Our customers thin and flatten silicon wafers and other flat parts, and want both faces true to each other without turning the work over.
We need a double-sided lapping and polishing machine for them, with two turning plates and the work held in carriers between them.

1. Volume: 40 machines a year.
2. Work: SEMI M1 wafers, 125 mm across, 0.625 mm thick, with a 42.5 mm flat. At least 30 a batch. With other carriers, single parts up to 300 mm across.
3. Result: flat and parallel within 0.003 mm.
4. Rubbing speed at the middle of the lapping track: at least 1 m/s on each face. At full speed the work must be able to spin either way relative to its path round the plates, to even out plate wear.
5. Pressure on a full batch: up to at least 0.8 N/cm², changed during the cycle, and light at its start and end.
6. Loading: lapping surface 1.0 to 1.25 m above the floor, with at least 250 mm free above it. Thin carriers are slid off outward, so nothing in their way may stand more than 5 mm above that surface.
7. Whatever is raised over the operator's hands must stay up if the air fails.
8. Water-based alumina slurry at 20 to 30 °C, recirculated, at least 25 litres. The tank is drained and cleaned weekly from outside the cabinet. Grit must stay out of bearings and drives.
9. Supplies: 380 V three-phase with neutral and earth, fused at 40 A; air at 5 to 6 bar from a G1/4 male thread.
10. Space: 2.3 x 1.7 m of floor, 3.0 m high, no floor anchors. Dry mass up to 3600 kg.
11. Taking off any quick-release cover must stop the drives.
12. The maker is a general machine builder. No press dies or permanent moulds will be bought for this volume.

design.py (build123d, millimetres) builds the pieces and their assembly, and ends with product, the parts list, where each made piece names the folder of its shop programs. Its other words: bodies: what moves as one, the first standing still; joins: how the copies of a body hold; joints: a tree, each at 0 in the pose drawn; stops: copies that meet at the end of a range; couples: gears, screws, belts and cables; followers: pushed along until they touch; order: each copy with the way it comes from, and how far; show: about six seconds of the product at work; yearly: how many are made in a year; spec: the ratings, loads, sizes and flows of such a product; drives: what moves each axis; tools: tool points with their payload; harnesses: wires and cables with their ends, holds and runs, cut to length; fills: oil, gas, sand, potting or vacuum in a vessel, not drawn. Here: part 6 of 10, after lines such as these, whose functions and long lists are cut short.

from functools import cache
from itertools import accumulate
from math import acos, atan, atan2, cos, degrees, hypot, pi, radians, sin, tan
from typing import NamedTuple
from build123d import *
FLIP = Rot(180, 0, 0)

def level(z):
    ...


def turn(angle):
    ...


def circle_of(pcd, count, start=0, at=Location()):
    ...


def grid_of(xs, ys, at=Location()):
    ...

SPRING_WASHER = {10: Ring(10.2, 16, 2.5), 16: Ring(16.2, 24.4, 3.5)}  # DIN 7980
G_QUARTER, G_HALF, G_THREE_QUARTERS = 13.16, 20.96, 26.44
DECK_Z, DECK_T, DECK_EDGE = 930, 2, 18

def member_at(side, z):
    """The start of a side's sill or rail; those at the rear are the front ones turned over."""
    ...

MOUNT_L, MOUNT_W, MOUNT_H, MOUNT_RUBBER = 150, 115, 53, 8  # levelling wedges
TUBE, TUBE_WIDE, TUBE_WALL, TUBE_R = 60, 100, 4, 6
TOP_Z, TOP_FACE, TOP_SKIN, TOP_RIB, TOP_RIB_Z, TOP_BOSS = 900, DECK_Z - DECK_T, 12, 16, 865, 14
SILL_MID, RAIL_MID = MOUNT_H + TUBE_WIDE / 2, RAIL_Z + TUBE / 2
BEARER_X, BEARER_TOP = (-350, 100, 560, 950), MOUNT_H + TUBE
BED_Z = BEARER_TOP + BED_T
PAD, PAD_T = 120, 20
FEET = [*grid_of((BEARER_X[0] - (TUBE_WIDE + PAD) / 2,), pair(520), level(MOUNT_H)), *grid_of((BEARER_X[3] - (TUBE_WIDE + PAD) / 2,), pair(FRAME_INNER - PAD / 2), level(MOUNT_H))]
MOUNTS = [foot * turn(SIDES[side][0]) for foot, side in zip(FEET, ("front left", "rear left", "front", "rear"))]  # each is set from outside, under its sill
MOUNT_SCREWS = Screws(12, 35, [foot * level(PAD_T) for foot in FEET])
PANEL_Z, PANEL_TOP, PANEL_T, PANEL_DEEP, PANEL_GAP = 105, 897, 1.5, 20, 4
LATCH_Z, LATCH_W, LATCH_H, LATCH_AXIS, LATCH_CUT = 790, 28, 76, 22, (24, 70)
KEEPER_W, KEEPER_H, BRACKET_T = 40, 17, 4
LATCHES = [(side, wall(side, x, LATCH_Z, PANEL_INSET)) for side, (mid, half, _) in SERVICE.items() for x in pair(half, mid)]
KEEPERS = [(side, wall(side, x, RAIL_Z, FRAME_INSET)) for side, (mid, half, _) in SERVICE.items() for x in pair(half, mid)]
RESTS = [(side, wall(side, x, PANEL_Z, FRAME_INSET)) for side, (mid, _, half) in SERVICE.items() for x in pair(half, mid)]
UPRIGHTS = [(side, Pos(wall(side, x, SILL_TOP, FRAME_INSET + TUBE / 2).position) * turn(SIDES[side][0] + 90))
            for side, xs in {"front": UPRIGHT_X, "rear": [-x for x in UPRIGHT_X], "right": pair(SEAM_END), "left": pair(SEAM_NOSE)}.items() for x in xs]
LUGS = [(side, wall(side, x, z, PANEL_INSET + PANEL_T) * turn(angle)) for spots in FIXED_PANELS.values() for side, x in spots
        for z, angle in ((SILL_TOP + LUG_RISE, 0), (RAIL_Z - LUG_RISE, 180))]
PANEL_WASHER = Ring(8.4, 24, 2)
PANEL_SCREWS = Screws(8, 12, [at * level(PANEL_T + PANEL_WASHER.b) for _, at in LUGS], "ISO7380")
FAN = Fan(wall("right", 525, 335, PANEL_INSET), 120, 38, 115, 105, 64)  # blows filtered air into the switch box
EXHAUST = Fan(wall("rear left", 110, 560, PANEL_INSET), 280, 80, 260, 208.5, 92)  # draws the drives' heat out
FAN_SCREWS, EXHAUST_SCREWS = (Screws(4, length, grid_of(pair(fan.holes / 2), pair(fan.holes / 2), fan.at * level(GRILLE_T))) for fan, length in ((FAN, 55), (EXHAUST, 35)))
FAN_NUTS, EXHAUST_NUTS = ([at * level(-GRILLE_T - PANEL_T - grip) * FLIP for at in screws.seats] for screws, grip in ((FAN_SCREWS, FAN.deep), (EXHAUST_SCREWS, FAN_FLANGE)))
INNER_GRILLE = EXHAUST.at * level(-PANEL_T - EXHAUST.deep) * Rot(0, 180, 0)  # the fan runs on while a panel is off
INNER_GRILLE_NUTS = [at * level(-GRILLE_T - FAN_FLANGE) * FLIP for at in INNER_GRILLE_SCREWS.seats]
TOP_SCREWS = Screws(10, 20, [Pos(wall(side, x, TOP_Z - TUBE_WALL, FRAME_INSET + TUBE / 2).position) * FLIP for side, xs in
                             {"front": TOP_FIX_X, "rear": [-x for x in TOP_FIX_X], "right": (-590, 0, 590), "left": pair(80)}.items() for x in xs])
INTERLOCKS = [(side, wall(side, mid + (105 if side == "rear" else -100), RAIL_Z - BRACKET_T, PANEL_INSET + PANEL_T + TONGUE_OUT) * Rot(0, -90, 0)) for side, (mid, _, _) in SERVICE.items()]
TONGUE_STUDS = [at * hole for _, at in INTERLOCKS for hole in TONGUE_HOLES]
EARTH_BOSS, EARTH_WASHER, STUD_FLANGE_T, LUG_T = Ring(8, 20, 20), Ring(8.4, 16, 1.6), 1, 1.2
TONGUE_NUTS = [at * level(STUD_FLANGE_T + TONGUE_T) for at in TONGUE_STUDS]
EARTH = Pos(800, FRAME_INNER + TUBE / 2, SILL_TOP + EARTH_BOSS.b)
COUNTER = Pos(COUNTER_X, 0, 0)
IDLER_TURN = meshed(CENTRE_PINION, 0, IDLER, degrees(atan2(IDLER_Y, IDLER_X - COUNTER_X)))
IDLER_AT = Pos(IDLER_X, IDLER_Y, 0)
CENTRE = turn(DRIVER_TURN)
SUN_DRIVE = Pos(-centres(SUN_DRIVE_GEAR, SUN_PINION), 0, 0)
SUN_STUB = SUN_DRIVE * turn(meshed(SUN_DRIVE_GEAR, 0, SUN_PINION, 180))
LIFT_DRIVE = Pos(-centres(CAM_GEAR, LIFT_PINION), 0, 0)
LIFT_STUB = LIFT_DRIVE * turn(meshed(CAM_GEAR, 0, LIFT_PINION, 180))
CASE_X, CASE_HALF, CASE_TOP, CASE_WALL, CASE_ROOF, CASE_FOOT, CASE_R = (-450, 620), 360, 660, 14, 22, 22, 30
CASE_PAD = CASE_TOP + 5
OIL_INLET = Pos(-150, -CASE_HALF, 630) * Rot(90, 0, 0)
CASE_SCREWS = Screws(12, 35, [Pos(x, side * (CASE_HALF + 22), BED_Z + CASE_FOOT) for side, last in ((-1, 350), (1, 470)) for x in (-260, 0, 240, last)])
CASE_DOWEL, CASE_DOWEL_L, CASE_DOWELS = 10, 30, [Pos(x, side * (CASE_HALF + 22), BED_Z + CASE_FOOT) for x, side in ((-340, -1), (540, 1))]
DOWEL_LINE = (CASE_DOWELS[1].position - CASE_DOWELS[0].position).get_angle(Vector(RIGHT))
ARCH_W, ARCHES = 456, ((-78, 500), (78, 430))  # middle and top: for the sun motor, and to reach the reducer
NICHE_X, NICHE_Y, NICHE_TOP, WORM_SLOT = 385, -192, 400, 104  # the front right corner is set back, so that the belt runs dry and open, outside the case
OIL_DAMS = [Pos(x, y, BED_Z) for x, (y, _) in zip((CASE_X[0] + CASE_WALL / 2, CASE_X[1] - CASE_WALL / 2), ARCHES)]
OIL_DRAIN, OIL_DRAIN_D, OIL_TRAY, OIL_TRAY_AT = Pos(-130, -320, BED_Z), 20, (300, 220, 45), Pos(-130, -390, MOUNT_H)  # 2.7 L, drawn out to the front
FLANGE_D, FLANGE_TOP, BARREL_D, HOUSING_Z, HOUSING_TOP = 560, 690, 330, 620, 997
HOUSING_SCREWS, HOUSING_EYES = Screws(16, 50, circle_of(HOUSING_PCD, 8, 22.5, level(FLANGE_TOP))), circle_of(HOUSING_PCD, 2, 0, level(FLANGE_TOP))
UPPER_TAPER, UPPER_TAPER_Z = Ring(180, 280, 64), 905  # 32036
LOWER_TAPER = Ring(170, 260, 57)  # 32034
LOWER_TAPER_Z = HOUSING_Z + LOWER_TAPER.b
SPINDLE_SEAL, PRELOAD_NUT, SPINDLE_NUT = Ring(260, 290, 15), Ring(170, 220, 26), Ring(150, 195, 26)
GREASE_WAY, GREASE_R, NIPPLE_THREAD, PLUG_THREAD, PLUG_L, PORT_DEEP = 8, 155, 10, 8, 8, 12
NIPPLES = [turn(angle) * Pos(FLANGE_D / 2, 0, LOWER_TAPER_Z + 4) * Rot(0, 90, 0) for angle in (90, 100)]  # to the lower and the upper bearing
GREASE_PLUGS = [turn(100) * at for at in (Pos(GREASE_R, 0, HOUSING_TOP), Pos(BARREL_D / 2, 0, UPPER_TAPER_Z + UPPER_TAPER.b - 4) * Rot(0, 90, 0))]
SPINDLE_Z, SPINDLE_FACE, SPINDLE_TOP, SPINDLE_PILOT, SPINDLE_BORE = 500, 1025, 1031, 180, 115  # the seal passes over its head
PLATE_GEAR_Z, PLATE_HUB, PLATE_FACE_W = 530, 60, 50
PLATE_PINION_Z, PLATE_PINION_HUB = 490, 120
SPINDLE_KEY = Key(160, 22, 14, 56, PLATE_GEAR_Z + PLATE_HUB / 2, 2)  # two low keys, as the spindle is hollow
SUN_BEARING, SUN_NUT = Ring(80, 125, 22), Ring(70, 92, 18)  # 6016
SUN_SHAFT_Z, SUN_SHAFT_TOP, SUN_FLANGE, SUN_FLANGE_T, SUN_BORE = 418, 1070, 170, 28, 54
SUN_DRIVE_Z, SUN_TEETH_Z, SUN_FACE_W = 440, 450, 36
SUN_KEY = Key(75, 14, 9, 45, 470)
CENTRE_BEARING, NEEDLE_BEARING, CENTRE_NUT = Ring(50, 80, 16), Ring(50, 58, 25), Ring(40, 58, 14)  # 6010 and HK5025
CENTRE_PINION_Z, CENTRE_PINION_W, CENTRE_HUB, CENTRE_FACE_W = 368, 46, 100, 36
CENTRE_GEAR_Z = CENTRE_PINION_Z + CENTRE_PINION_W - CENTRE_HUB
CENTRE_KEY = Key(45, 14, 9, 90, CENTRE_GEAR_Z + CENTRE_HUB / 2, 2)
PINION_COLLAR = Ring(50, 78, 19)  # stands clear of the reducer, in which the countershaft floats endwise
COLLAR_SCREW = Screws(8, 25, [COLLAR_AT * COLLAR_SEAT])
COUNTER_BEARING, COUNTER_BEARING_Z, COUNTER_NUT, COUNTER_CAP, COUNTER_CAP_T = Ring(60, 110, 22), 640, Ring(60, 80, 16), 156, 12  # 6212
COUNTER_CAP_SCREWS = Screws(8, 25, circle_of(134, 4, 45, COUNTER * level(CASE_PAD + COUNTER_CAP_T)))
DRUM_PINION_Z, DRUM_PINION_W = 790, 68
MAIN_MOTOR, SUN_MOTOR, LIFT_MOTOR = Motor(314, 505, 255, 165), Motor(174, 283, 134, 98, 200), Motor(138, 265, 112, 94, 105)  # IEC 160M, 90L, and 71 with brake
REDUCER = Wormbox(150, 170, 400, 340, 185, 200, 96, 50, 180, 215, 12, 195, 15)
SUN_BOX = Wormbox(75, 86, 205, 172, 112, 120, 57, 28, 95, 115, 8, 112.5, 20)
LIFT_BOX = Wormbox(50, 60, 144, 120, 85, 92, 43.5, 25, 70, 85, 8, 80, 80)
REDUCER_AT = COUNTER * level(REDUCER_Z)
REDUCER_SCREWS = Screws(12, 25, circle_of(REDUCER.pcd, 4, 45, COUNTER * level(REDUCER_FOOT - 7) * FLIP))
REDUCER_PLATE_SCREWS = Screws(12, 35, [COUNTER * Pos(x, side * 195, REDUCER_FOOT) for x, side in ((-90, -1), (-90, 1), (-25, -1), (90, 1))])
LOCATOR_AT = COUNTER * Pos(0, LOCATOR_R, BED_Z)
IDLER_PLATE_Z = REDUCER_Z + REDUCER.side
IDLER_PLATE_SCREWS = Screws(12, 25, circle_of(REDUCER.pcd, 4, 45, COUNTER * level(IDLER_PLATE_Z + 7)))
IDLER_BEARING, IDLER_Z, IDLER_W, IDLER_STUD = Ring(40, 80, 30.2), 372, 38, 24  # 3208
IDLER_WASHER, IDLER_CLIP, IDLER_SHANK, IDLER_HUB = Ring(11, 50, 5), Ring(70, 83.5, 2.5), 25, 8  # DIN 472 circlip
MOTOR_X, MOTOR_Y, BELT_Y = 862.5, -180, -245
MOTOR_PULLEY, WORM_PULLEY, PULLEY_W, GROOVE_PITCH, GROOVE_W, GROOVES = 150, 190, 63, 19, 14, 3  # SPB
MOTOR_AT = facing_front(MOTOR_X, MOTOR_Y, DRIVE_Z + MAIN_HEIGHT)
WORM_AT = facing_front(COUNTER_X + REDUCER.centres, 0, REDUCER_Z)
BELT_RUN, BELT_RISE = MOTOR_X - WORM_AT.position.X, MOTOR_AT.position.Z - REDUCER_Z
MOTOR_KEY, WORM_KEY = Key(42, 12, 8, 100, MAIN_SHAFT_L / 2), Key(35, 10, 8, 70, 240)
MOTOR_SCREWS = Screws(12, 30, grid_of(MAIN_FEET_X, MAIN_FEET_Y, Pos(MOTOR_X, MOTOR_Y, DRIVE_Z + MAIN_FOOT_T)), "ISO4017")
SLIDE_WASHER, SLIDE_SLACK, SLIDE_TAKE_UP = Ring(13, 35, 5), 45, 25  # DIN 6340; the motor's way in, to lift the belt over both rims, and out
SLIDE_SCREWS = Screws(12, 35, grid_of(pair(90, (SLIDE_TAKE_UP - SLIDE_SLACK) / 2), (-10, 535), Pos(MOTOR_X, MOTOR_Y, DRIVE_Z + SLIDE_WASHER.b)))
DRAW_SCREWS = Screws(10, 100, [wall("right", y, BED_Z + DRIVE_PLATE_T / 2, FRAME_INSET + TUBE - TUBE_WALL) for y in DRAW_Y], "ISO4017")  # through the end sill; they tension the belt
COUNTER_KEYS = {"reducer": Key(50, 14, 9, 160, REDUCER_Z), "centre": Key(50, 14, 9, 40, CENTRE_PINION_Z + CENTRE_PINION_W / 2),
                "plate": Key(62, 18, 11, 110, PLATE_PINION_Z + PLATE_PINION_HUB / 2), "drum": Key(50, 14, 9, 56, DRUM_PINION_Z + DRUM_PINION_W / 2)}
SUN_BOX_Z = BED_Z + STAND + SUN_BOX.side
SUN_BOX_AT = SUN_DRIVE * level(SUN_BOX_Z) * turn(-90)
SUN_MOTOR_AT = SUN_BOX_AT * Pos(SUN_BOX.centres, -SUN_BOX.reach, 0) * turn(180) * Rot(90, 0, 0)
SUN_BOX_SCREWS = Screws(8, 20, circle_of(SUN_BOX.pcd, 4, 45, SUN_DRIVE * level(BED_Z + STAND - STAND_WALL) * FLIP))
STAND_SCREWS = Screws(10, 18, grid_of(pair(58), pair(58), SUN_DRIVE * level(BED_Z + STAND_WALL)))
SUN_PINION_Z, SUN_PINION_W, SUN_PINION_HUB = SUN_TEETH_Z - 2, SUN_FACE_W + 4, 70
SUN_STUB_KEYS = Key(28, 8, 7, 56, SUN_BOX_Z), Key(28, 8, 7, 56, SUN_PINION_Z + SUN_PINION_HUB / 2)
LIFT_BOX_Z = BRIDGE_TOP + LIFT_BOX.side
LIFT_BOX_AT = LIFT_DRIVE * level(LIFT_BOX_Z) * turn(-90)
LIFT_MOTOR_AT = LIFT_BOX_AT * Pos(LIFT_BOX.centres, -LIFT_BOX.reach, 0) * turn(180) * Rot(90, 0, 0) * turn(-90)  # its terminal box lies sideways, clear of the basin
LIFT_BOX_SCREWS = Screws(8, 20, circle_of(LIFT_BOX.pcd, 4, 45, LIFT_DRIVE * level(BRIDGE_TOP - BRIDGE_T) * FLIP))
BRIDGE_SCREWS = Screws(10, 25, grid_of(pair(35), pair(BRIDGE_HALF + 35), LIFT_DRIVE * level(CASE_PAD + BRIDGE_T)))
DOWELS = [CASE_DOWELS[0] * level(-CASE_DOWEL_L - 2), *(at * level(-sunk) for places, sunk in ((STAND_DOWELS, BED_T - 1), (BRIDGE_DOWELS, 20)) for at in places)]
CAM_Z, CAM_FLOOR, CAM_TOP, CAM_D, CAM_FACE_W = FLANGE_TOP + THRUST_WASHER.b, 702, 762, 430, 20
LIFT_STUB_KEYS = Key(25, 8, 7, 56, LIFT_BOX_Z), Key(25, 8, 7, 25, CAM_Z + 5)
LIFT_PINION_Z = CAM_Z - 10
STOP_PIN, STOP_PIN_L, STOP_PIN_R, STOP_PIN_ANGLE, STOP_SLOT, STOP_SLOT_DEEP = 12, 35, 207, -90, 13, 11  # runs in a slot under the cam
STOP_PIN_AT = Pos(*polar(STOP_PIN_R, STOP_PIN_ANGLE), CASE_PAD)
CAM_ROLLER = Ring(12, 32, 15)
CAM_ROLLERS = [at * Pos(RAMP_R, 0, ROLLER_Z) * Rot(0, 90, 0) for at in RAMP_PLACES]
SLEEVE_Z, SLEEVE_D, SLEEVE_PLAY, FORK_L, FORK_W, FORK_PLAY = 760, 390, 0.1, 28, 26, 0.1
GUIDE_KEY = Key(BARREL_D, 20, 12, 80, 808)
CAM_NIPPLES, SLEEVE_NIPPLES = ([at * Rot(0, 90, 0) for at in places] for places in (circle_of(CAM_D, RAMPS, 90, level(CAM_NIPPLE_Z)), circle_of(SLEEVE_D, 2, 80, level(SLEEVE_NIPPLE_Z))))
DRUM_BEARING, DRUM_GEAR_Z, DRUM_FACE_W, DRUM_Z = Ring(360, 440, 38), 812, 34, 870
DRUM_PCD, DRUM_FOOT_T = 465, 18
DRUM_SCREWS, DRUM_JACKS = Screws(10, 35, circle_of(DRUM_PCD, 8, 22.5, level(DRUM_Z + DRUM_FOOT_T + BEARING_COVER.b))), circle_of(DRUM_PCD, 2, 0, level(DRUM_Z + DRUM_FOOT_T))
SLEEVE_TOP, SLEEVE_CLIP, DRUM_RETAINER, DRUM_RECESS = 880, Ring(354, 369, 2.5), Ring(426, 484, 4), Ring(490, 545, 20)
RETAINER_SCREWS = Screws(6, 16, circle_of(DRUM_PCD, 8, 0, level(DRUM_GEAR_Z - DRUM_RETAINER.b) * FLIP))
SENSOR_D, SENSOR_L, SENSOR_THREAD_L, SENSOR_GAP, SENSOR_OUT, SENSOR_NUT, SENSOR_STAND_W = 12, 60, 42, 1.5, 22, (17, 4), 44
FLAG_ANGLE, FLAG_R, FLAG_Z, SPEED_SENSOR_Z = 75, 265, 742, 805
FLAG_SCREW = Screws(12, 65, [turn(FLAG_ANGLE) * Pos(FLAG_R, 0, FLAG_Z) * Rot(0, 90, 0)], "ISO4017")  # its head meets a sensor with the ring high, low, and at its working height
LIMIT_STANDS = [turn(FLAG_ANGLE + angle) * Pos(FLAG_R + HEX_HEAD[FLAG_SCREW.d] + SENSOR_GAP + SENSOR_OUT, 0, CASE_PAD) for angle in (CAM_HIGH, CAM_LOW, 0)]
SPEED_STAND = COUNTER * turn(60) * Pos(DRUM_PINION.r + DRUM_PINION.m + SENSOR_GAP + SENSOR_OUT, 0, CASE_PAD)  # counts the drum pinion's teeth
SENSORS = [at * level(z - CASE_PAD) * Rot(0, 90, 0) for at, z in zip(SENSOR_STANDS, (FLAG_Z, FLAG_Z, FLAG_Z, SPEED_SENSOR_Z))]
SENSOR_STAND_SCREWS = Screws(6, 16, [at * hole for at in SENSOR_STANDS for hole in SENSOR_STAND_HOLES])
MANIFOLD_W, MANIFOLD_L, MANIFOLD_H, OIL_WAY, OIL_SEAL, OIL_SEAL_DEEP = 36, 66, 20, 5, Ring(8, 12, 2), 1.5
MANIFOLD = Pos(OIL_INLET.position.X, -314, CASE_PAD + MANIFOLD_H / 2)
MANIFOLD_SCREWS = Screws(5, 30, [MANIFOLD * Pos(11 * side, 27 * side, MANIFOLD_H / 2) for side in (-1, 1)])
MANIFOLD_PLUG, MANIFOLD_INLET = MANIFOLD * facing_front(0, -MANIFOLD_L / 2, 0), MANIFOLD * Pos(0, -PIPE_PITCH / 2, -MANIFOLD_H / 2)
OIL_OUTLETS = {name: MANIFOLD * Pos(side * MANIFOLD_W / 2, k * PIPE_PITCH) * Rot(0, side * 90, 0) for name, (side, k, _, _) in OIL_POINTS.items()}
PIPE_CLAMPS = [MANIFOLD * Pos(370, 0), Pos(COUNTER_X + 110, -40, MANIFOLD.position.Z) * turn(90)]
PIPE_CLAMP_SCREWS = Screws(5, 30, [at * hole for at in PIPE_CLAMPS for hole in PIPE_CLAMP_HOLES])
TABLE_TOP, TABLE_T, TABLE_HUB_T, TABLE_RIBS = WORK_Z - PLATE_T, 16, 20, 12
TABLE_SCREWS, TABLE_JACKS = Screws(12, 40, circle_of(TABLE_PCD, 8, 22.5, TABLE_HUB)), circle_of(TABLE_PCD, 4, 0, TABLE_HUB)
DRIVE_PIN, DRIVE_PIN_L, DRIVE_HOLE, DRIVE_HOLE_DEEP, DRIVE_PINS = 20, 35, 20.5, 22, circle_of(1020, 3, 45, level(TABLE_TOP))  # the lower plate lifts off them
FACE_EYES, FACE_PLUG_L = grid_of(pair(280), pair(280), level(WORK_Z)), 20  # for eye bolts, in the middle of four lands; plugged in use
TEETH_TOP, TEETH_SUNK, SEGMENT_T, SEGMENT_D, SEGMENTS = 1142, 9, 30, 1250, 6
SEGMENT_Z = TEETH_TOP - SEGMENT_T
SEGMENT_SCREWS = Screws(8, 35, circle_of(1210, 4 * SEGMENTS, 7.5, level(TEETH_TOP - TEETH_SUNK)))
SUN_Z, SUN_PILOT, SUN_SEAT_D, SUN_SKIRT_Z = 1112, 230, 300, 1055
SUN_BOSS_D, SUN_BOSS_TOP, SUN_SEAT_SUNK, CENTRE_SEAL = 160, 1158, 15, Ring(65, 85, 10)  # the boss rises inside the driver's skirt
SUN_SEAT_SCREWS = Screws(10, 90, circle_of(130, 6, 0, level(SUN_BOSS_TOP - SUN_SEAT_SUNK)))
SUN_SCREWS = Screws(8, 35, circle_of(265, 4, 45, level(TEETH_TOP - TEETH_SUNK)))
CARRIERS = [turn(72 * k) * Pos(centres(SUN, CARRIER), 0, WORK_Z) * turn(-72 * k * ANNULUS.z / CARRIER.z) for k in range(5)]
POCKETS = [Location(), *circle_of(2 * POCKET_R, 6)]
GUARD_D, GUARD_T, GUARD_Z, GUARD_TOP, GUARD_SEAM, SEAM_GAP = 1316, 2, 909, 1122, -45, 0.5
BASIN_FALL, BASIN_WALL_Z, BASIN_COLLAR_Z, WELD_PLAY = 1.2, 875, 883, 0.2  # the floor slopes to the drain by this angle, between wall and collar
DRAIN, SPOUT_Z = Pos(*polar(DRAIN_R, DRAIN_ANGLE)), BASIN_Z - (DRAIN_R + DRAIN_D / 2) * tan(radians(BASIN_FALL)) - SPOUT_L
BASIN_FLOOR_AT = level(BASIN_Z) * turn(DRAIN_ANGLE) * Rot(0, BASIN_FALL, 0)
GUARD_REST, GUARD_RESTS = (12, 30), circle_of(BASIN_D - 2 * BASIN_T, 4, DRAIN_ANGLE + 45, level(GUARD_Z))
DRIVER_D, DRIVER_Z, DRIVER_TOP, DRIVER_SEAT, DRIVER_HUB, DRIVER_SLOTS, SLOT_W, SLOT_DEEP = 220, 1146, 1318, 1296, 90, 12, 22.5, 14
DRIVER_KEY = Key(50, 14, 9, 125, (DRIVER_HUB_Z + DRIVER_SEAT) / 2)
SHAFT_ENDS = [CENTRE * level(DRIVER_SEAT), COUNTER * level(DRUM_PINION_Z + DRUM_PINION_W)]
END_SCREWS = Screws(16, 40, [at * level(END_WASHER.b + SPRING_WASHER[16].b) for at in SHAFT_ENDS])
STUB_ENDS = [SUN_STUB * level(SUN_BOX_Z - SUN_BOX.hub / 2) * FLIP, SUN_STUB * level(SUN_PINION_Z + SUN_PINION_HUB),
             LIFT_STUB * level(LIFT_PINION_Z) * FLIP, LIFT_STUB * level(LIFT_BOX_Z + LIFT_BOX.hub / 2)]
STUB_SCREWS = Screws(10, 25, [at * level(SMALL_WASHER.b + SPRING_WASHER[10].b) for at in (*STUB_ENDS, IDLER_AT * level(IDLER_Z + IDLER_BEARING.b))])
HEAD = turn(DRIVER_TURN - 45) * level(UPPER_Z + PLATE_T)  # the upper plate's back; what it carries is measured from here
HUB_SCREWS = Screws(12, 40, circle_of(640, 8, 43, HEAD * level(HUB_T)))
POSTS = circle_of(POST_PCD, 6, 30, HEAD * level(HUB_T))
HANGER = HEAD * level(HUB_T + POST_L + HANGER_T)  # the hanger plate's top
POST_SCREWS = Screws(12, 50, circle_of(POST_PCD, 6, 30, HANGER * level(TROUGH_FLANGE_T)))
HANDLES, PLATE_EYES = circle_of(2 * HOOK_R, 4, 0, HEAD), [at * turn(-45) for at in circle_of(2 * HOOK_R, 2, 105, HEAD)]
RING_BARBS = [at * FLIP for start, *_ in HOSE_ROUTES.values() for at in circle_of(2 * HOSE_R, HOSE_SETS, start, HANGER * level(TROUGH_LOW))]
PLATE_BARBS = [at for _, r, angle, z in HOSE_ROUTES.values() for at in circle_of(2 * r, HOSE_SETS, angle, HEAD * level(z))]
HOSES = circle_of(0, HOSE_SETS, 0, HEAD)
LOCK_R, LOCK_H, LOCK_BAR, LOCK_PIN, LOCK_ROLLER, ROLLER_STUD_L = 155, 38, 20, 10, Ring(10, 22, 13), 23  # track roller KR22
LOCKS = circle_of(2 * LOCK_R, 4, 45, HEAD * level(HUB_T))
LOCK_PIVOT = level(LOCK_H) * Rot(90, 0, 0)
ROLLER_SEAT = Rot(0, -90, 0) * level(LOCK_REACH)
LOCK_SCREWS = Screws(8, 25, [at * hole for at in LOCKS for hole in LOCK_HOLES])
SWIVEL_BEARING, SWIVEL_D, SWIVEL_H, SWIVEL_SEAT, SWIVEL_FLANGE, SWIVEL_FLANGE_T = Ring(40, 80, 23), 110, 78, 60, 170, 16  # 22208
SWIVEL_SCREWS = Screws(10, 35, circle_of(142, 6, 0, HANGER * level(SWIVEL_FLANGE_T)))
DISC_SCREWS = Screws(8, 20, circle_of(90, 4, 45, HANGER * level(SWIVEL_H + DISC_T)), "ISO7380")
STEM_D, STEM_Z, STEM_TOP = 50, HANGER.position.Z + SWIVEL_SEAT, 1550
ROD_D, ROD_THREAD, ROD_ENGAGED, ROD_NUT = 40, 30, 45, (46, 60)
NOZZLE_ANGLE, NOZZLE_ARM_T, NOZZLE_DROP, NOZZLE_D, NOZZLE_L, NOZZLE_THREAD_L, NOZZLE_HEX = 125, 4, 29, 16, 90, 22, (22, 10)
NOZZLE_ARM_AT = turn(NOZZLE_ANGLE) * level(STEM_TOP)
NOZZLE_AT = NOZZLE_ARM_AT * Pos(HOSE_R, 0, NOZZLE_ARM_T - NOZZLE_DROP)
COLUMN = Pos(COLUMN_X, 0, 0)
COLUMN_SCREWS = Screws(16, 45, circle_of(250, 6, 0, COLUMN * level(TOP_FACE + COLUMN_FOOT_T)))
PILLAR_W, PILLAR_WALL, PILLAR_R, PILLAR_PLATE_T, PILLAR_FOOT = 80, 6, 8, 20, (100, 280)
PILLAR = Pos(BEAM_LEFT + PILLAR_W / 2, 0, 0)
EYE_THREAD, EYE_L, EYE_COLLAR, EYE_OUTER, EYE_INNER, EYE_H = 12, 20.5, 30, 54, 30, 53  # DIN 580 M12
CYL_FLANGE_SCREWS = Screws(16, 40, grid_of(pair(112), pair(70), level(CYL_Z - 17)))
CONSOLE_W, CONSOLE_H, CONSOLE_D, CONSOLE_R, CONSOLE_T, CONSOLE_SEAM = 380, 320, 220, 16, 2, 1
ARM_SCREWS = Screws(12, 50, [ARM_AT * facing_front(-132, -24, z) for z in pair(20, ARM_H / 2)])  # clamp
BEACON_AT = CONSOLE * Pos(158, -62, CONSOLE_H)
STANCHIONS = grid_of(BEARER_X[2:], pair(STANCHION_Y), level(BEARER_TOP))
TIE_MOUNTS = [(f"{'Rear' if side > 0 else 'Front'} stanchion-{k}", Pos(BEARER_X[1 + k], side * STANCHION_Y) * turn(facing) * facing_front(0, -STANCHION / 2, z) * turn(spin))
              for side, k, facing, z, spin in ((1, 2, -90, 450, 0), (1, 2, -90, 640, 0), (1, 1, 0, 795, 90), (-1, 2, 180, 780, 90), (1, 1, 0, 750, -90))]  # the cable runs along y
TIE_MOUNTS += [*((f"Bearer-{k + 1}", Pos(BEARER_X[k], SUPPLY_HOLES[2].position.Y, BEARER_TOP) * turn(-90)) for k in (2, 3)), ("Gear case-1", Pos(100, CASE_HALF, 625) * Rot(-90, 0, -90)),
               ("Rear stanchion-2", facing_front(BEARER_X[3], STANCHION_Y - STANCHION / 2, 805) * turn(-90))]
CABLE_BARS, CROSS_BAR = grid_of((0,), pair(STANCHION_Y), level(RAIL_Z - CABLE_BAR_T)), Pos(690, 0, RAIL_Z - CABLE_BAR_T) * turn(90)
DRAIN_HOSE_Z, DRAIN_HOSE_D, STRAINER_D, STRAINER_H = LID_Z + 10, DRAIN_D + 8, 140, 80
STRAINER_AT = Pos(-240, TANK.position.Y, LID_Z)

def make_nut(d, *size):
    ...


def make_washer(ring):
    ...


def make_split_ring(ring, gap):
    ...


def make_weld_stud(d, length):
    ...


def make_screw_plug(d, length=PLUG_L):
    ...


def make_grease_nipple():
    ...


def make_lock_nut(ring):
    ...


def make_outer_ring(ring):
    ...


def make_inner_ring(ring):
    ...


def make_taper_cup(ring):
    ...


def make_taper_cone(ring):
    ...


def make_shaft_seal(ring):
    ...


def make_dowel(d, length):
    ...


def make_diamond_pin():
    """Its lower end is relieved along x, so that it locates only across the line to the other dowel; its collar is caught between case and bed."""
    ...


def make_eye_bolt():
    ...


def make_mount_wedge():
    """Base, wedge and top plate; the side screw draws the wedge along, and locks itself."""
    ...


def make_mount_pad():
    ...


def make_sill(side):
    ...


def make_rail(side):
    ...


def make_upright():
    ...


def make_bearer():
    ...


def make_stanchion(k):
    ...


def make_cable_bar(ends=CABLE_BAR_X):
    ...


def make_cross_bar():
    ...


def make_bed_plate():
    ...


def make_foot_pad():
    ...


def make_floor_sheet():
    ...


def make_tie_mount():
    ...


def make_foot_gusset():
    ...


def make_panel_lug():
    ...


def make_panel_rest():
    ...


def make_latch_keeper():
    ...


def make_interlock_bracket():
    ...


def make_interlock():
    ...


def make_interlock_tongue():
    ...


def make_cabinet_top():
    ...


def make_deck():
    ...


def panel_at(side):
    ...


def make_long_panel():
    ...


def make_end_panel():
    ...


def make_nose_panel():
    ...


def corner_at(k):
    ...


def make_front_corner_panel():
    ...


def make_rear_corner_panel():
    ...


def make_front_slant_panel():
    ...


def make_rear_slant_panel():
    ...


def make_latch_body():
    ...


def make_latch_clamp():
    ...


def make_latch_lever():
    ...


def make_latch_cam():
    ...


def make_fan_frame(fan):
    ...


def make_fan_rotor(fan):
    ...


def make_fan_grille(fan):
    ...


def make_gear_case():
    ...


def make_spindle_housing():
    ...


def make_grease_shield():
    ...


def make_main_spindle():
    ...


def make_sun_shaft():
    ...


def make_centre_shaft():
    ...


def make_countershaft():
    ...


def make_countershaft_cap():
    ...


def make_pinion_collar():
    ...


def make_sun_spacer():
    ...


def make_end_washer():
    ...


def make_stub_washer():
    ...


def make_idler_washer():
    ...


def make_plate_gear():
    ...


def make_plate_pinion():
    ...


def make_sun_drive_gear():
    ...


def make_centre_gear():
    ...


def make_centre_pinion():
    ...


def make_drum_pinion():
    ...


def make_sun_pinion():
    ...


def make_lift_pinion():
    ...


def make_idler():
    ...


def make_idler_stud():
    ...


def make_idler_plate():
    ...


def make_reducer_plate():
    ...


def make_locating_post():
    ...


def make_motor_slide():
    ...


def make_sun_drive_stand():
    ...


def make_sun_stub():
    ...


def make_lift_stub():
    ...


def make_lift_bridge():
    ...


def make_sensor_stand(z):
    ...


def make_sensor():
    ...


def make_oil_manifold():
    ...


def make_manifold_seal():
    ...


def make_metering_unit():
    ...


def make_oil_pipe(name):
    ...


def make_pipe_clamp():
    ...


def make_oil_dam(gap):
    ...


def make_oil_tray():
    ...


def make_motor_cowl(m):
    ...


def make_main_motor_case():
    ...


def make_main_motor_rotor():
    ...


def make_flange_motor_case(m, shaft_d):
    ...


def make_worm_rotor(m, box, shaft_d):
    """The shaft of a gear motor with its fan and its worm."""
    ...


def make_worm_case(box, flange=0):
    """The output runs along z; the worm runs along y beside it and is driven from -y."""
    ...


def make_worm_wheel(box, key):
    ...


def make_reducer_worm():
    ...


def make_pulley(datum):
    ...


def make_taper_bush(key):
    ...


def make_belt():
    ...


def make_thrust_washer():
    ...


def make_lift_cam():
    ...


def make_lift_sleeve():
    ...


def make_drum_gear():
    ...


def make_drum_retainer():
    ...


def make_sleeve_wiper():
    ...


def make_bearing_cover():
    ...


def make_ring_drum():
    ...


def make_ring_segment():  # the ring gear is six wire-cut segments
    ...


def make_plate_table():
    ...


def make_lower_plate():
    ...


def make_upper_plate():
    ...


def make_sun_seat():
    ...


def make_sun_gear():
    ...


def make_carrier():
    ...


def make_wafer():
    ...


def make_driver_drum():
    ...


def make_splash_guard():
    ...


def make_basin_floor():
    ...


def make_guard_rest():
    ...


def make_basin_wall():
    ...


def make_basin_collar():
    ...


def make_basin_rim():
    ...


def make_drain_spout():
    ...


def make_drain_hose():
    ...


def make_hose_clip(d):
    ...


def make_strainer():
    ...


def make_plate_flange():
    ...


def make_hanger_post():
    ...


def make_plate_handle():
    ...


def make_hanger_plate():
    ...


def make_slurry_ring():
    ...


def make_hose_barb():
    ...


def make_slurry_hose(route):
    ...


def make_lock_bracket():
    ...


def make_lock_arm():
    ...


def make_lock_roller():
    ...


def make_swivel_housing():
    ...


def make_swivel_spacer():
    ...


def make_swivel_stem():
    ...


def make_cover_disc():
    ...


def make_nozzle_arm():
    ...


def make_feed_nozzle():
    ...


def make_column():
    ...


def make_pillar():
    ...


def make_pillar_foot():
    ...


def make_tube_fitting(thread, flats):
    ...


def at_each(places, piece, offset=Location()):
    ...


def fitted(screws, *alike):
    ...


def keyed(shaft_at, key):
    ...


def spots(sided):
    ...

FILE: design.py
SUN_BEARINGS = [level(SPINDLE_TOP - SUN_BEARING.b), level(SPINDLE_Z)]

if __name__ == "__main__":
    assembly = Compound(children=[
        *at_each(MOUNTS, make_mount_wedge()),  # Mount wedge
        *at_each(MOUNTS, make_mount_pad()),  # Mount pad
        *at_each([FEET[0] * level(PAD_T / 2) * FLIP, FEET[1] * level(PAD_T / 2)], make_foot_gusset()),  # Foot gusset
        *at_each(FEET[2:], make_foot_pad()),  # Foot pad
        *at_each([member_at(side, SILL_MID) for side in ("front", "rear")], make_sill("front")),  # Long sill
        *at_each([member_at(side, SILL_MID) for side in ("front left", "rear left")], make_sill("front left")),  # Slant sill
        member_at("right", SILL_MID) * make_sill("right"),  # End sill-1
        member_at("left", SILL_MID) * make_sill("left"),  # Nose sill-1
        member_at("front", RAIL_MID) * make_rail("front"),  # Front rail-1
        member_at("rear", RAIL_MID) * make_rail("rear"),  # Rear rail-1
        *at_each([member_at(side, RAIL_MID) for side in ("front left", "rear left")], make_rail("front left")),  # Slant rail
        member_at("right", RAIL_MID) * make_rail("right"),  # End rail-1
        member_at("left", RAIL_MID) * make_rail("left"),  # Nose rail-1
        *at_each(spots(UPRIGHTS), make_upright()),  # Upright
        *at_each(grid_of(BEARER_X, (0,), level(BEARER_TOP - TUBE / 2)), make_bearer()),  # Bearer
        *at_each(STANCHIONS[0::2], make_stanchion(0)),  # Front stanchion
        *at_each(STANCHIONS[1::2], make_stanchion(1)),  # Rear stanchion
        *at_each(CABLE_BARS, make_cable_bar()),  # Cable bar
        CROSS_BAR * make_cross_bar(),  # Cross bar-1
        level(BEARER_TOP) * make_bed_plate(),  # Bed plate-1
        level(MOUNT_H) * make_floor_sheet(),  # Floor sheet-1
        *at_each([at for _, at in TIE_MOUNTS], make_tie_mount()),  # Tie mount
        *at_each(spots(LUGS), make_panel_lug()),  # Panel lug
        *at_each(spots(RESTS), make_panel_rest()),  # Panel rest
        *at_each(spots(KEEPERS), make_latch_keeper()),  # Latch keeper
        *at_each(spots(INTERLOCKS), make_interlock_bracket()),  # Interlock bracket
        *at_each(spots(INTERLOCKS), make_interlock()),  # Interlock
        *at_each(spots(INTERLOCKS), make_interlock_tongue()),  # Guard tongue
        *at_each(TONGUE_STUDS, make_weld_stud(4, 8)),  # Tongue stud
        EARTH * level(-EARTH_BOSS.b) * make_washer(EARTH_BOSS),  # Earth boss-1
        EARTH * level(LUG_T) * make_washer(EARTH_WASHER),  # Earth washer-1
        level(TOP_Z) * make_cabinet_top(),  # Cabinet top-1
        *fitted(TOP_SCREWS),  # Top screw
        level(DECK_Z) * make_deck(),  # Deck-1
        *at_each([panel_at("front"), panel_at("rear")], make_long_panel()),  # Long panel
        panel_at("right") * make_end_panel(),  # End panel-1
        panel_at("left") * make_nose_panel(),  # Nose panel-1
        corner_at(1) * make_front_corner_panel(),  # Front corner panel-1
        corner_at(2) * make_rear_corner_panel(),  # Rear corner panel-1
        corner_at(0) * make_front_slant_panel(),  # Front slant panel-1
        corner_at(3) * make_rear_slant_panel(),  # Rear slant panel-1
        *at_each(spots(LUGS), make_washer(PANEL_WASHER), level(PANEL_T)),  # Panel washer
        *fitted(PANEL_SCREWS),  # Panel screw
        *at_each(spots(LATCHES), make_latch_body()),  # Latch body
        *at_each(spots(LATCHES), make_latch_clamp()),  # Latch clamp
        *at_each(spots(LATCHES), make_latch_lever(), Pos(0, LATCH_AXIS)),  # Latch lever
        *at_each(spots(LATCHES), make_latch_cam(), Pos(0, LATCH_AXIS)),  # Latch cam
        FAN.at * level(-PANEL_T - FAN.deep) * make_fan_frame(FAN),  # Fan frame-1
        EXHAUST.at * level(-PANEL_T - EXHAUST.deep) * make_fan_frame(EXHAUST),  # Exhaust fan frame-1
        FAN.at * level(-PANEL_T - FAN.deep) * make_fan_rotor(FAN),  # Fan rotor-1
        EXHAUST.at * level(-PANEL_T - EXHAUST.deep) * make_fan_rotor(EXHAUST),  # Exhaust fan rotor-1
        FAN.at * make_fan_grille(FAN),  # Fan grille-1
        *at_each([EXHAUST.at, INNER_GRILLE], make_fan_grille(EXHAUST)),  # Exhaust grille
        *fitted(FAN_SCREWS),  # Fan screw
        *at_each(FAN_NUTS + EXHAUST_NUTS + INNER_GRILLE_NUTS + TONGUE_NUTS, make_nut(4)),  # Nut M4

        COUNTER * level(BED_Z) * make_reducer_plate(),  # Reducer plate-1
        LOCATOR_AT * make_locating_post(),  # Locating post-1
        REDUCER_AT * make_worm_case(REDUCER),  # Reducer case-1
        REDUCER_AT * make_worm_wheel(REDUCER, COUNTER_KEYS["reducer"]),  # Reducer wheel-1
        WORM_AT * make_reducer_worm(),  # Reducer worm-1
        *fitted(REDUCER_SCREWS, IDLER_PLATE_SCREWS),  # Cap screw M12x25
        Pos(MOTOR_X, MOTOR_Y, BED_Z) * make_motor_slide(),  # Motor slide-1
        MOTOR_AT * make_main_motor_case(),  # Main motor case-1
        MOTOR_AT * make_motor_cowl(MAIN_MOTOR),  # Main motor cowl-1
        MOTOR_AT * make_main_motor_rotor(),  # Main motor rotor-1
        *fitted(MOTOR_SCREWS),  # Motor screw
        *at_each(SLIDE_SCREWS.seats, make_washer(SLIDE_WASHER), FLIP),  # Slide washer
        *fitted(SLIDE_SCREWS, CASE_SCREWS, MOUNT_SCREWS, REDUCER_PLATE_SCREWS),  # Cap screw M12x35
        *fitted(DRAW_SCREWS),  # Draw screw
        MOTOR_AT * level(MOTOR_Y - BELT_Y) * make_pulley(MOTOR_PULLEY),  # Motor pulley-1
        WORM_AT * level(-BELT_Y) * make_pulley(WORM_PULLEY),  # Worm pulley-1
        MOTOR_AT * level(MOTOR_Y - BELT_Y) * make_taper_bush(MOTOR_KEY),  # Driving bush-1
        WORM_AT * level(-BELT_Y) * make_taper_bush(WORM_KEY),  # Driven bush-1
        WORM_AT * level(-BELT_Y) * turn(degrees(atan2(BELT_RISE, BELT_RUN))) * make_belt(),  # Belt-1
        COUNTER * level(IDLER_PLATE_Z) * make_idler_plate(),  # Idler plate-1
        IDLER_AT * level(IDLER_Z) * make_idler_stud(),  # Idler stud-1
        IDLER_AT * level(IDLER_PLATE_Z) * FLIP * make_nut(IDLER_STUD),  # Idler nut-1
        IDLER_AT * level(IDLER_Z) * make_inner_ring(IDLER_BEARING),  # Idler bearing inner-1
        IDLER_AT * level(IDLER_Z) * make_outer_ring(IDLER_BEARING),  # Idler bearing outer-1
        IDLER_AT * level(IDLER_Z) * turn(IDLER_TURN) * make_idler(),  # Idler-1
        IDLER_AT * level(IDLER_Z) * FLIP * make_split_ring(IDLER_CLIP, 16),  # Idler circlip-1
        IDLER_AT * level(IDLER_Z + IDLER_BEARING.b) * make_idler_washer(),  # Idler washer-1
        SUN_DRIVE * level(BED_Z) * make_sun_drive_stand(),  # Sun drive stand-1
        *fitted(STAND_SCREWS),  # Stand screw
        *fitted(SUN_BOX_SCREWS, LIFT_BOX_SCREWS),  # Cap screw M8x20
        SUN_BOX_AT * make_worm_case(SUN_BOX, SUN_MOTOR.flange),  # Sun gearbox case-1
        SUN_STUB * level(SUN_BOX_Z) * make_worm_wheel(SUN_BOX, SUN_STUB_KEYS[0]),  # Sun gearbox wheel-1
        SUN_MOTOR_AT * make_flange_motor_case(SUN_MOTOR, 24),  # Sun motor case-1
        SUN_MOTOR_AT * make_motor_cowl(SUN_MOTOR),  # Sun motor cowl-1
        SUN_MOTOR_AT * make_worm_rotor(SUN_MOTOR, SUN_BOX, 24),  # Sun motor rotor-1
        SUN_STUB * level(SUN_BOX_Z) * make_sun_stub(),  # Sun stub-1
        SUN_STUB * level(SUN_PINION_Z) * make_sun_pinion(),  # Sun pinion-1
        keyed(SUN_STUB, SUN_STUB_KEYS[0]),  # Stub key-1
        keyed(SUN_STUB, SUN_STUB_KEYS[1]),  # Stub key-3
        LIFT_DRIVE * level(CASE_PAD) * make_lift_bridge(),  # Lift bridge-1
        *fitted(BRIDGE_SCREWS, STUB_SCREWS),  # Cap screw M10x25
        LIFT_BOX_AT * make_worm_case(LIFT_BOX, LIFT_MOTOR.flange),  # Lift gearbox case-1
        LIFT_STUB * level(LIFT_BOX_Z) * make_worm_wheel(LIFT_BOX, LIFT_STUB_KEYS[0]),  # Lift gearbox wheel-1
        LIFT_MOTOR_AT * make_flange_motor_case(LIFT_MOTOR, 14),  # Lift motor case-1
        LIFT_MOTOR_AT * make_motor_cowl(LIFT_MOTOR),  # Lift motor cowl-1
        LIFT_MOTOR_AT * make_worm_rotor(LIFT_MOTOR, LIFT_BOX, 14),  # Lift motor rotor-1
        LIFT_STUB * level(LIFT_BOX_Z) * make_lift_stub(),  # Lift stub-1
        LIFT_STUB * level(LIFT_PINION_Z) * make_lift_pinion(),  # Lift pinion-1
        keyed(LIFT_STUB, LIFT_STUB_KEYS[0]),  # Stub key-2
        keyed(LIFT_STUB, LIFT_STUB_KEYS[1]),  # Lift pinion key-1
        *at_each(STUB_ENDS, make_stub_washer()),  # Stub washer
        *at_each(STUB_SCREWS.seats, make_split_ring(SPRING_WASHER[STUB_SCREWS.d], 1), FLIP),  # Stub lock washer

        level(BED_Z) * make_gear_case(),  # Gear case-1
        OIL_INLET * make_tube_fitting(G_QUARTER, 17),  # Oil inlet-1
        *at_each(DOWELS, make_dowel(CASE_DOWEL, CASE_DOWEL_L)),  # Dowel 10x30
        CASE_DOWELS[1] * level(-CASE_DOWEL_L - 2) * turn(DOWEL_LINE) * make_diamond_pin(),  # Diamond pin-1
        *at_each(OIL_DAMS, make_oil_dam(ARCH_W)),  # Oil dam
        Pos(WORM_AT.position.X, NICHE_Y + CASE_WALL / 2, BED_Z) * turn(90) * make_oil_dam(WORM_SLOT),  # Worm dam-1
        OIL_TRAY_AT * make_oil_tray(),  # Oil tray-1
        MANIFOLD * make_oil_manifold(),  # Oil manifold-1
        MANIFOLD_INLET * level(OIL_SEAL_DEEP / 2) * make_manifold_seal(),  # Manifold seal-1
        *fitted(MANIFOLD_SCREWS, PIPE_CLAMP_SCREWS),  # Cap screw M5x30
        *at_each(OIL_OUTLETS.values(), make_metering_unit()),  # Metering unit
        MANIFOLD * make_oil_pipe("plate"),  # Plate oil pipe-1
        MANIFOLD * make_oil_pipe("drum"),  # Drum oil pipe-1
        MANIFOLD * make_oil_pipe("idler"),  # Idler oil pipe-1
        MANIFOLD * make_oil_pipe("sun"),  # Sun oil pipe-1
        MANIFOLD * make_oil_pipe("lift"),  # Lift oil pipe-1
        *at_each([at * side for side in (FLIP, Location()) for at in PIPE_CLAMPS], make_pipe_clamp()),  # Pipe clamp
        *at_each(LIMIT_STANDS, make_sensor_stand(FLAG_Z)),  # Limit stand
        SPEED_STAND * make_sensor_stand(SPEED_SENSOR_Z),  # Speed stand-1
        *fitted(SENSOR_STAND_SCREWS, RETAINER_SCREWS),  # Cap screw M6x16
        *at_each(SENSORS, make_sensor(), level(-SENSOR_OUT)),  # Proximity sensor
        *at_each([at * side for side in (level(BRACKET_T), FLIP) for at in SENSORS], make_nut(SENSOR_D, *SENSOR_NUT)),  # Sensor nut
        level(CASE_PAD) * make_spindle_housing(),  # Spindle housing-1

        *fitted(HOUSING_SCREWS),  # Housing screw
        *at_each(NIPPLES + CAM_NIPPLES + SLEEVE_NIPPLES, make_grease_nipple()),  # Grease nipple
        *at_each(GREASE_PLUGS, make_screw_plug(NIPPLE_THREAD), level(-0.5)),  # Grease plug
        *at_each([MANIFOLD_PLUG], make_screw_plug(PLUG_THREAD), level(-0.5)),  # Manifold plug
        level(HOUSING_Z) * make_grease_shield(),  # Grease shield-1
        level(UPPER_TAPER_Z) * make_taper_cup(UPPER_TAPER),  # Upper bearing cup-1
        level(UPPER_TAPER_Z) * make_taper_cone(UPPER_TAPER),  # Upper bearing cone-1
        level(LOWER_TAPER_Z) * FLIP * make_taper_cup(LOWER_TAPER),  # Lower bearing cup-1
        level(LOWER_TAPER_Z) * FLIP * make_taper_cone(LOWER_TAPER),  # Lower bearing cone-1
        level(HOUSING_TOP - SPINDLE_SEAL.b) * make_shaft_seal(SPINDLE_SEAL),  # Spindle seal-1
        level(SPINDLE_Z) * make_main_spindle(),  # Main spindle-1
        level(HOUSING_Z) * FLIP * make_lock_nut(PRELOAD_NUT),  # Preload nut-1
        *[keyed(side, SPINDLE_KEY) for side in circle_of(0, SPINDLE_KEY.count)],  # Spindle key
        level(PLATE_GEAR_Z) * make_plate_gear(),  # Plate gear-1
        level(PLATE_GEAR_Z) * FLIP * make_lock_nut(SPINDLE_NUT),  # Spindle nut-1
        *at_each(SUN_BEARINGS, make_outer_ring(SUN_BEARING)),  # Sun bearing outer
        *at_each(SUN_BEARINGS, make_inner_ring(SUN_BEARING)),  # Sun bearing inner
        level(SUN_SHAFT_Z) * make_sun_shaft(),  # Sun shaft-1
        level(SPINDLE_Z + SUN_BEARING.b) * make_sun_spacer(),  # Sun spacer-1
        keyed(Location(), SUN_KEY),  # Sun key-1
        level(SUN_DRIVE_Z) * make_sun_drive_gear(),  # Sun drive gear-1
        level(SUN_DRIVE_Z) * FLIP * make_lock_nut(SUN_NUT),  # Sun nut-1
        level(SUN_SHAFT_Z) * make_washer(NEEDLE_BEARING),  # Needle bearing-1
        level(SUN_SHAFT_TOP - CENTRE_BEARING.b) * make_outer_ring(CENTRE_BEARING),  # Centre bearing outer-1
        level(SUN_SHAFT_TOP - CENTRE_BEARING.b) * make_inner_ring(CENTRE_BEARING),  # Centre bearing inner-1
        CENTRE * level(CENTRE_GEAR_Z) * make_centre_shaft(),  # Centre shaft-1
        *[keyed(side, CENTRE_KEY) for side in circle_of(0, CENTRE_KEY.count, 0, CENTRE)],  # Centre key
        CENTRE * level(CENTRE_GEAR_Z) * make_centre_gear(),  # Centre gear-1
        *at_each([level(CENTRE_GEAR_Z), level(STEM_Z - SWIVEL_BEARING.b)], make_lock_nut(CENTRE_NUT), FLIP),  # Lock nut M40
        REDUCER_AT * make_countershaft(),  # Countershaft-1
        keyed(COUNTER, COUNTER_KEYS["reducer"]),  # Reducer key-1
        keyed(COUNTER, COUNTER_KEYS["centre"]),  # Centre pinion key-1
        keyed(COUNTER, COUNTER_KEYS["plate"]),  # Plate pinion key-1
        keyed(COUNTER, COUNTER_KEYS["drum"]),  # Drum pinion key-1
        COUNTER * level(CENTRE_PINION_Z - PINION_COLLAR.b) * make_pinion_collar(),  # Pinion collar-1
        COUNTER * level(CENTRE_PINION_Z) * make_centre_pinion(),  # Centre pinion-1
        COUNTER * level(PLATE_PINION_Z) * make_plate_pinion(),  # Plate pinion-1
        COUNTER * level(DRUM_PINION_Z) * make_drum_pinion(),  # Drum pinion-1
        *at_each([COUNTER * level(PLATE_PINION_Z) * FLIP, COUNTER * level(COUNTER_BEARING_Z + COUNTER_BEARING.b)], make_lock_nut(COUNTER_NUT)),  # Countershaft nut
        COUNTER * level(COUNTER_BEARING_Z) * make_outer_ring(COUNTER_BEARING),  # Countershaft bearing outer-1
        COUNTER * level(COUNTER_BEARING_Z) * make_inner_ring(COUNTER_BEARING),  # Countershaft bearing inner-1
        COUNTER * level(CASE_PAD) * make_countershaft_cap(),  # Countershaft cap-1
        *fitted(COUNTER_CAP_SCREWS, COLLAR_SCREW, LOCK_SCREWS),  # Cap screw M8x25
        *at_each(SHAFT_ENDS, make_end_washer()),  # End washer
        *fitted(END_SCREWS, CYL_FLANGE_SCREWS),  # Cap screw M16x40
        *at_each(END_SCREWS.seats, make_split_ring(SPRING_WASHER[END_SCREWS.d], 1), FLIP),  # End lock washer

        level(FLANGE_TOP) * make_thrust_washer(),  # Thrust washer-1
        STOP_PIN_AT * level(1) * make_dowel(STOP_PIN, STOP_PIN_L),  # Cam stop pin-1
        level(CAM_Z) * make_lift_cam(),  # Lift cam-1
        *fitted(FLAG_SCREW),  # Flag screw
        *at_each([FLAG_SCREW.seats[0] * level(CAM_D / 2 - FLAG_R), BEACON_AT * level(-CONSOLE_T) * FLIP], make_nut(FLAG_SCREW.d, 18, 6)),  # Thin nut M12
        keyed(Location(), GUIDE_KEY),  # Guide key-1
        level(SLEEVE_Z) * make_lift_sleeve(),  # Lift sleeve-1
        *at_each(CAM_ROLLERS, make_washer(CAM_ROLLER), level(-CAM_ROLLER.b / 2)),  # Cam roller
        *at_each(CAM_ROLLERS, make_dowel(CAM_ROLLER.bore, 28), level(-14)),  # Cam roller pin
        level(DRUM_GEAR_Z) * make_inner_ring(DRUM_BEARING),  # Drum bearing inner-1
        level(DRUM_GEAR_Z) * make_outer_ring(DRUM_BEARING),  # Drum bearing outer-1
        level(DRUM_GEAR_Z) * make_drum_gear(),  # Drum gear-1
        level(DRUM_GEAR_Z + DRUM_BEARING.b) * make_split_ring(SLEEVE_CLIP, 20),  # Sleeve circlip-1
        level(DRUM_GEAR_Z) * make_drum_retainer(),  # Drum retainer-1
        level(SLEEVE_TOP) * make_sleeve_wiper(),  # Sleeve wiper-1
        level(DRUM_Z) * make_ring_drum(),  # Ring drum-1
        level(DRUM_Z + DRUM_FOOT_T) * make_bearing_cover(),  # Bearing cover-1
        *fitted(DRUM_SCREWS, SWIVEL_SCREWS),  # Cap screw M10x35
        *at_each(circle_of(0, SEGMENTS, 0, level(SEGMENT_Z)), make_ring_segment()),  # Ring segment
        *fitted(SEGMENT_SCREWS, SUN_SCREWS),  # Cap screw M8x35
        level(SPINDLE_FACE) * make_plate_table(),  # Plate table-1
        *fitted(TABLE_SCREWS, HUB_SCREWS),  # Cap screw M12x40
        level(TABLE_TOP) * make_lower_plate(),  # Lower plate-1
        *at_each(DRIVE_PINS, make_dowel(DRIVE_PIN, DRIVE_PIN_L), level(-TABLE_T)),  # Drive pin
        *at_each(FACE_EYES, make_screw_plug(EYE_THREAD, FACE_PLUG_L), level(-1)),  # Face plug
        level(SUN_SHAFT_TOP) * make_sun_seat(),  # Sun seat-1
        level(SUN_BOSS_TOP) * FLIP * make_shaft_seal(CENTRE_SEAL),  # Centre seal-1
        *fitted(SUN_SEAT_SCREWS),  # Sun seat screw
        level(SUN_Z) * turn(90) * make_sun_gear(),  # Sun gear-1
        keyed(CENTRE, DRIVER_KEY),  # Driver key-1
        CENTRE * level(DRIVER_Z) * make_driver_drum(),  # Driver drum-1
        *at_each(CARRIERS, make_carrier()),  # Carrier
        *at_each([carrier * pocket for carrier in CARRIERS for pocket in POCKETS], make_wafer()),  # Wafer
        BASIN_FLOOR_AT * make_basin_floor(),  # Basin floor-1
        level(BASIN_WALL_Z) * make_basin_wall(),  # Basin wall-1
        level(BASIN_COLLAR_Z) * make_basin_collar(),  # Basin collar-1
        level(DECK_Z) * make_basin_rim(),  # Basin rim-1
        DRAIN * level(SPOUT_Z) * make_drain_spout(),  # Drain spout-1
        DRAIN * level(DRAIN_HOSE_Z) * make_drain_hose(),  # Drain hose-1
        DRAIN * level(SPOUT_Z + 20) * turn(90) * make_hose_clip(DRAIN_HOSE_D),  # Drain clip-1
        STRAINER_AT * make_strainer(),  # Strainer-1
        *at_each(GUARD_RESTS, make_guard_rest()),  # Guard rest
        level(GUARD_Z) * turn(GUARD_SEAM) * make_splash_guard(),  # Splash guard-1

        HEAD * make_upper_plate(),  # Upper plate-1
        HEAD * make_plate_flange(),  # Plate flange-1
        *at_each(HANDLES, make_plate_handle()),  # Plate handle
        *at_each(PLATE_EYES, make_eye_bolt()),  # Plate eye
        *at_each(LOCKS, make_lock_bracket()),  # Lock bracket
        *at_each(LOCKS, make_lock_arm(), LOCK_PIVOT),  # Lock arm
        *at_each(LOCKS, make_lock_roller(), LOCK_PIVOT * ROLLER_SEAT),  # Lock roller
        *at_each(LOCKS, make_dowel(LOCK_PIN, 40), LOCK_PIVOT * level(-20)),  # Lock pin
        *at_each(POSTS, make_hanger_post()),  # Hanger post
        HANGER * make_hanger_plate(),  # Hanger plate-1
        HANGER * make_slurry_ring(),  # Slurry ring-1
        *fitted(POST_SCREWS, ARM_SCREWS),  # Cap screw M12x50
        *at_each(RING_BARBS + PLATE_BARBS, make_hose_barb()),  # Hose barb
        *at_each(HOSES, make_slurry_hose("outer")),  # Outer hose
        *at_each(HOSES, make_slurry_hose("inner")),  # Inner hose
        *at_each(HOSES, make_slurry_hose("second")),  # Second hose
        *at_each(HOSES, make_slurry_hose("third")),  # Third hose
        HANGER * make_swivel_housing(),  # Swivel housing-1
        HANGER * make_swivel_spacer(),  # Swivel spacer-1
        level(STEM_Z - SWIVEL_BEARING.b) * make_outer_ring(SWIVEL_BEARING),  # Swivel bearing outer-1
        level(STEM_Z - SWIVEL_BEARING.b) * make_inner_ring(SWIVEL_BEARING),  # Swivel bearing inner-1
        level(STEM_Z) * make_swivel_stem(),  # Swivel stem-1
        HANGER * level(SWIVEL_H) * make_cover_disc(),  # Cover disc-1
        *fitted(DISC_SCREWS),  # Disc screw
        NOZZLE_ARM_AT * make_nozzle_arm(),  # Nozzle arm-1
        NOZZLE_AT * make_feed_nozzle(),  # Feed nozzle-1
        NOZZLE_AT * level(-NOZZLE_ARM_T) * FLIP * make_nut(NOZZLE_D, 24, 8),  # Nozzle nut-1
        level(STEM_TOP + NOZZLE_ARM_T) * make_nut(ROD_THREAD, *ROD_NUT),  # Rod nut-1

        COLUMN * level(TOP_FACE) * make_column(),  # Column-1
        *fitted(COLUMN_SCREWS),  # Column screw
        PILLAR * level(TOP_FACE) * make_pillar_foot(),  # Pillar foot-1
        PILLAR * level(TOP_FACE + PILLAR_PLATE_T) * make_pillar(),  # Pillar-1
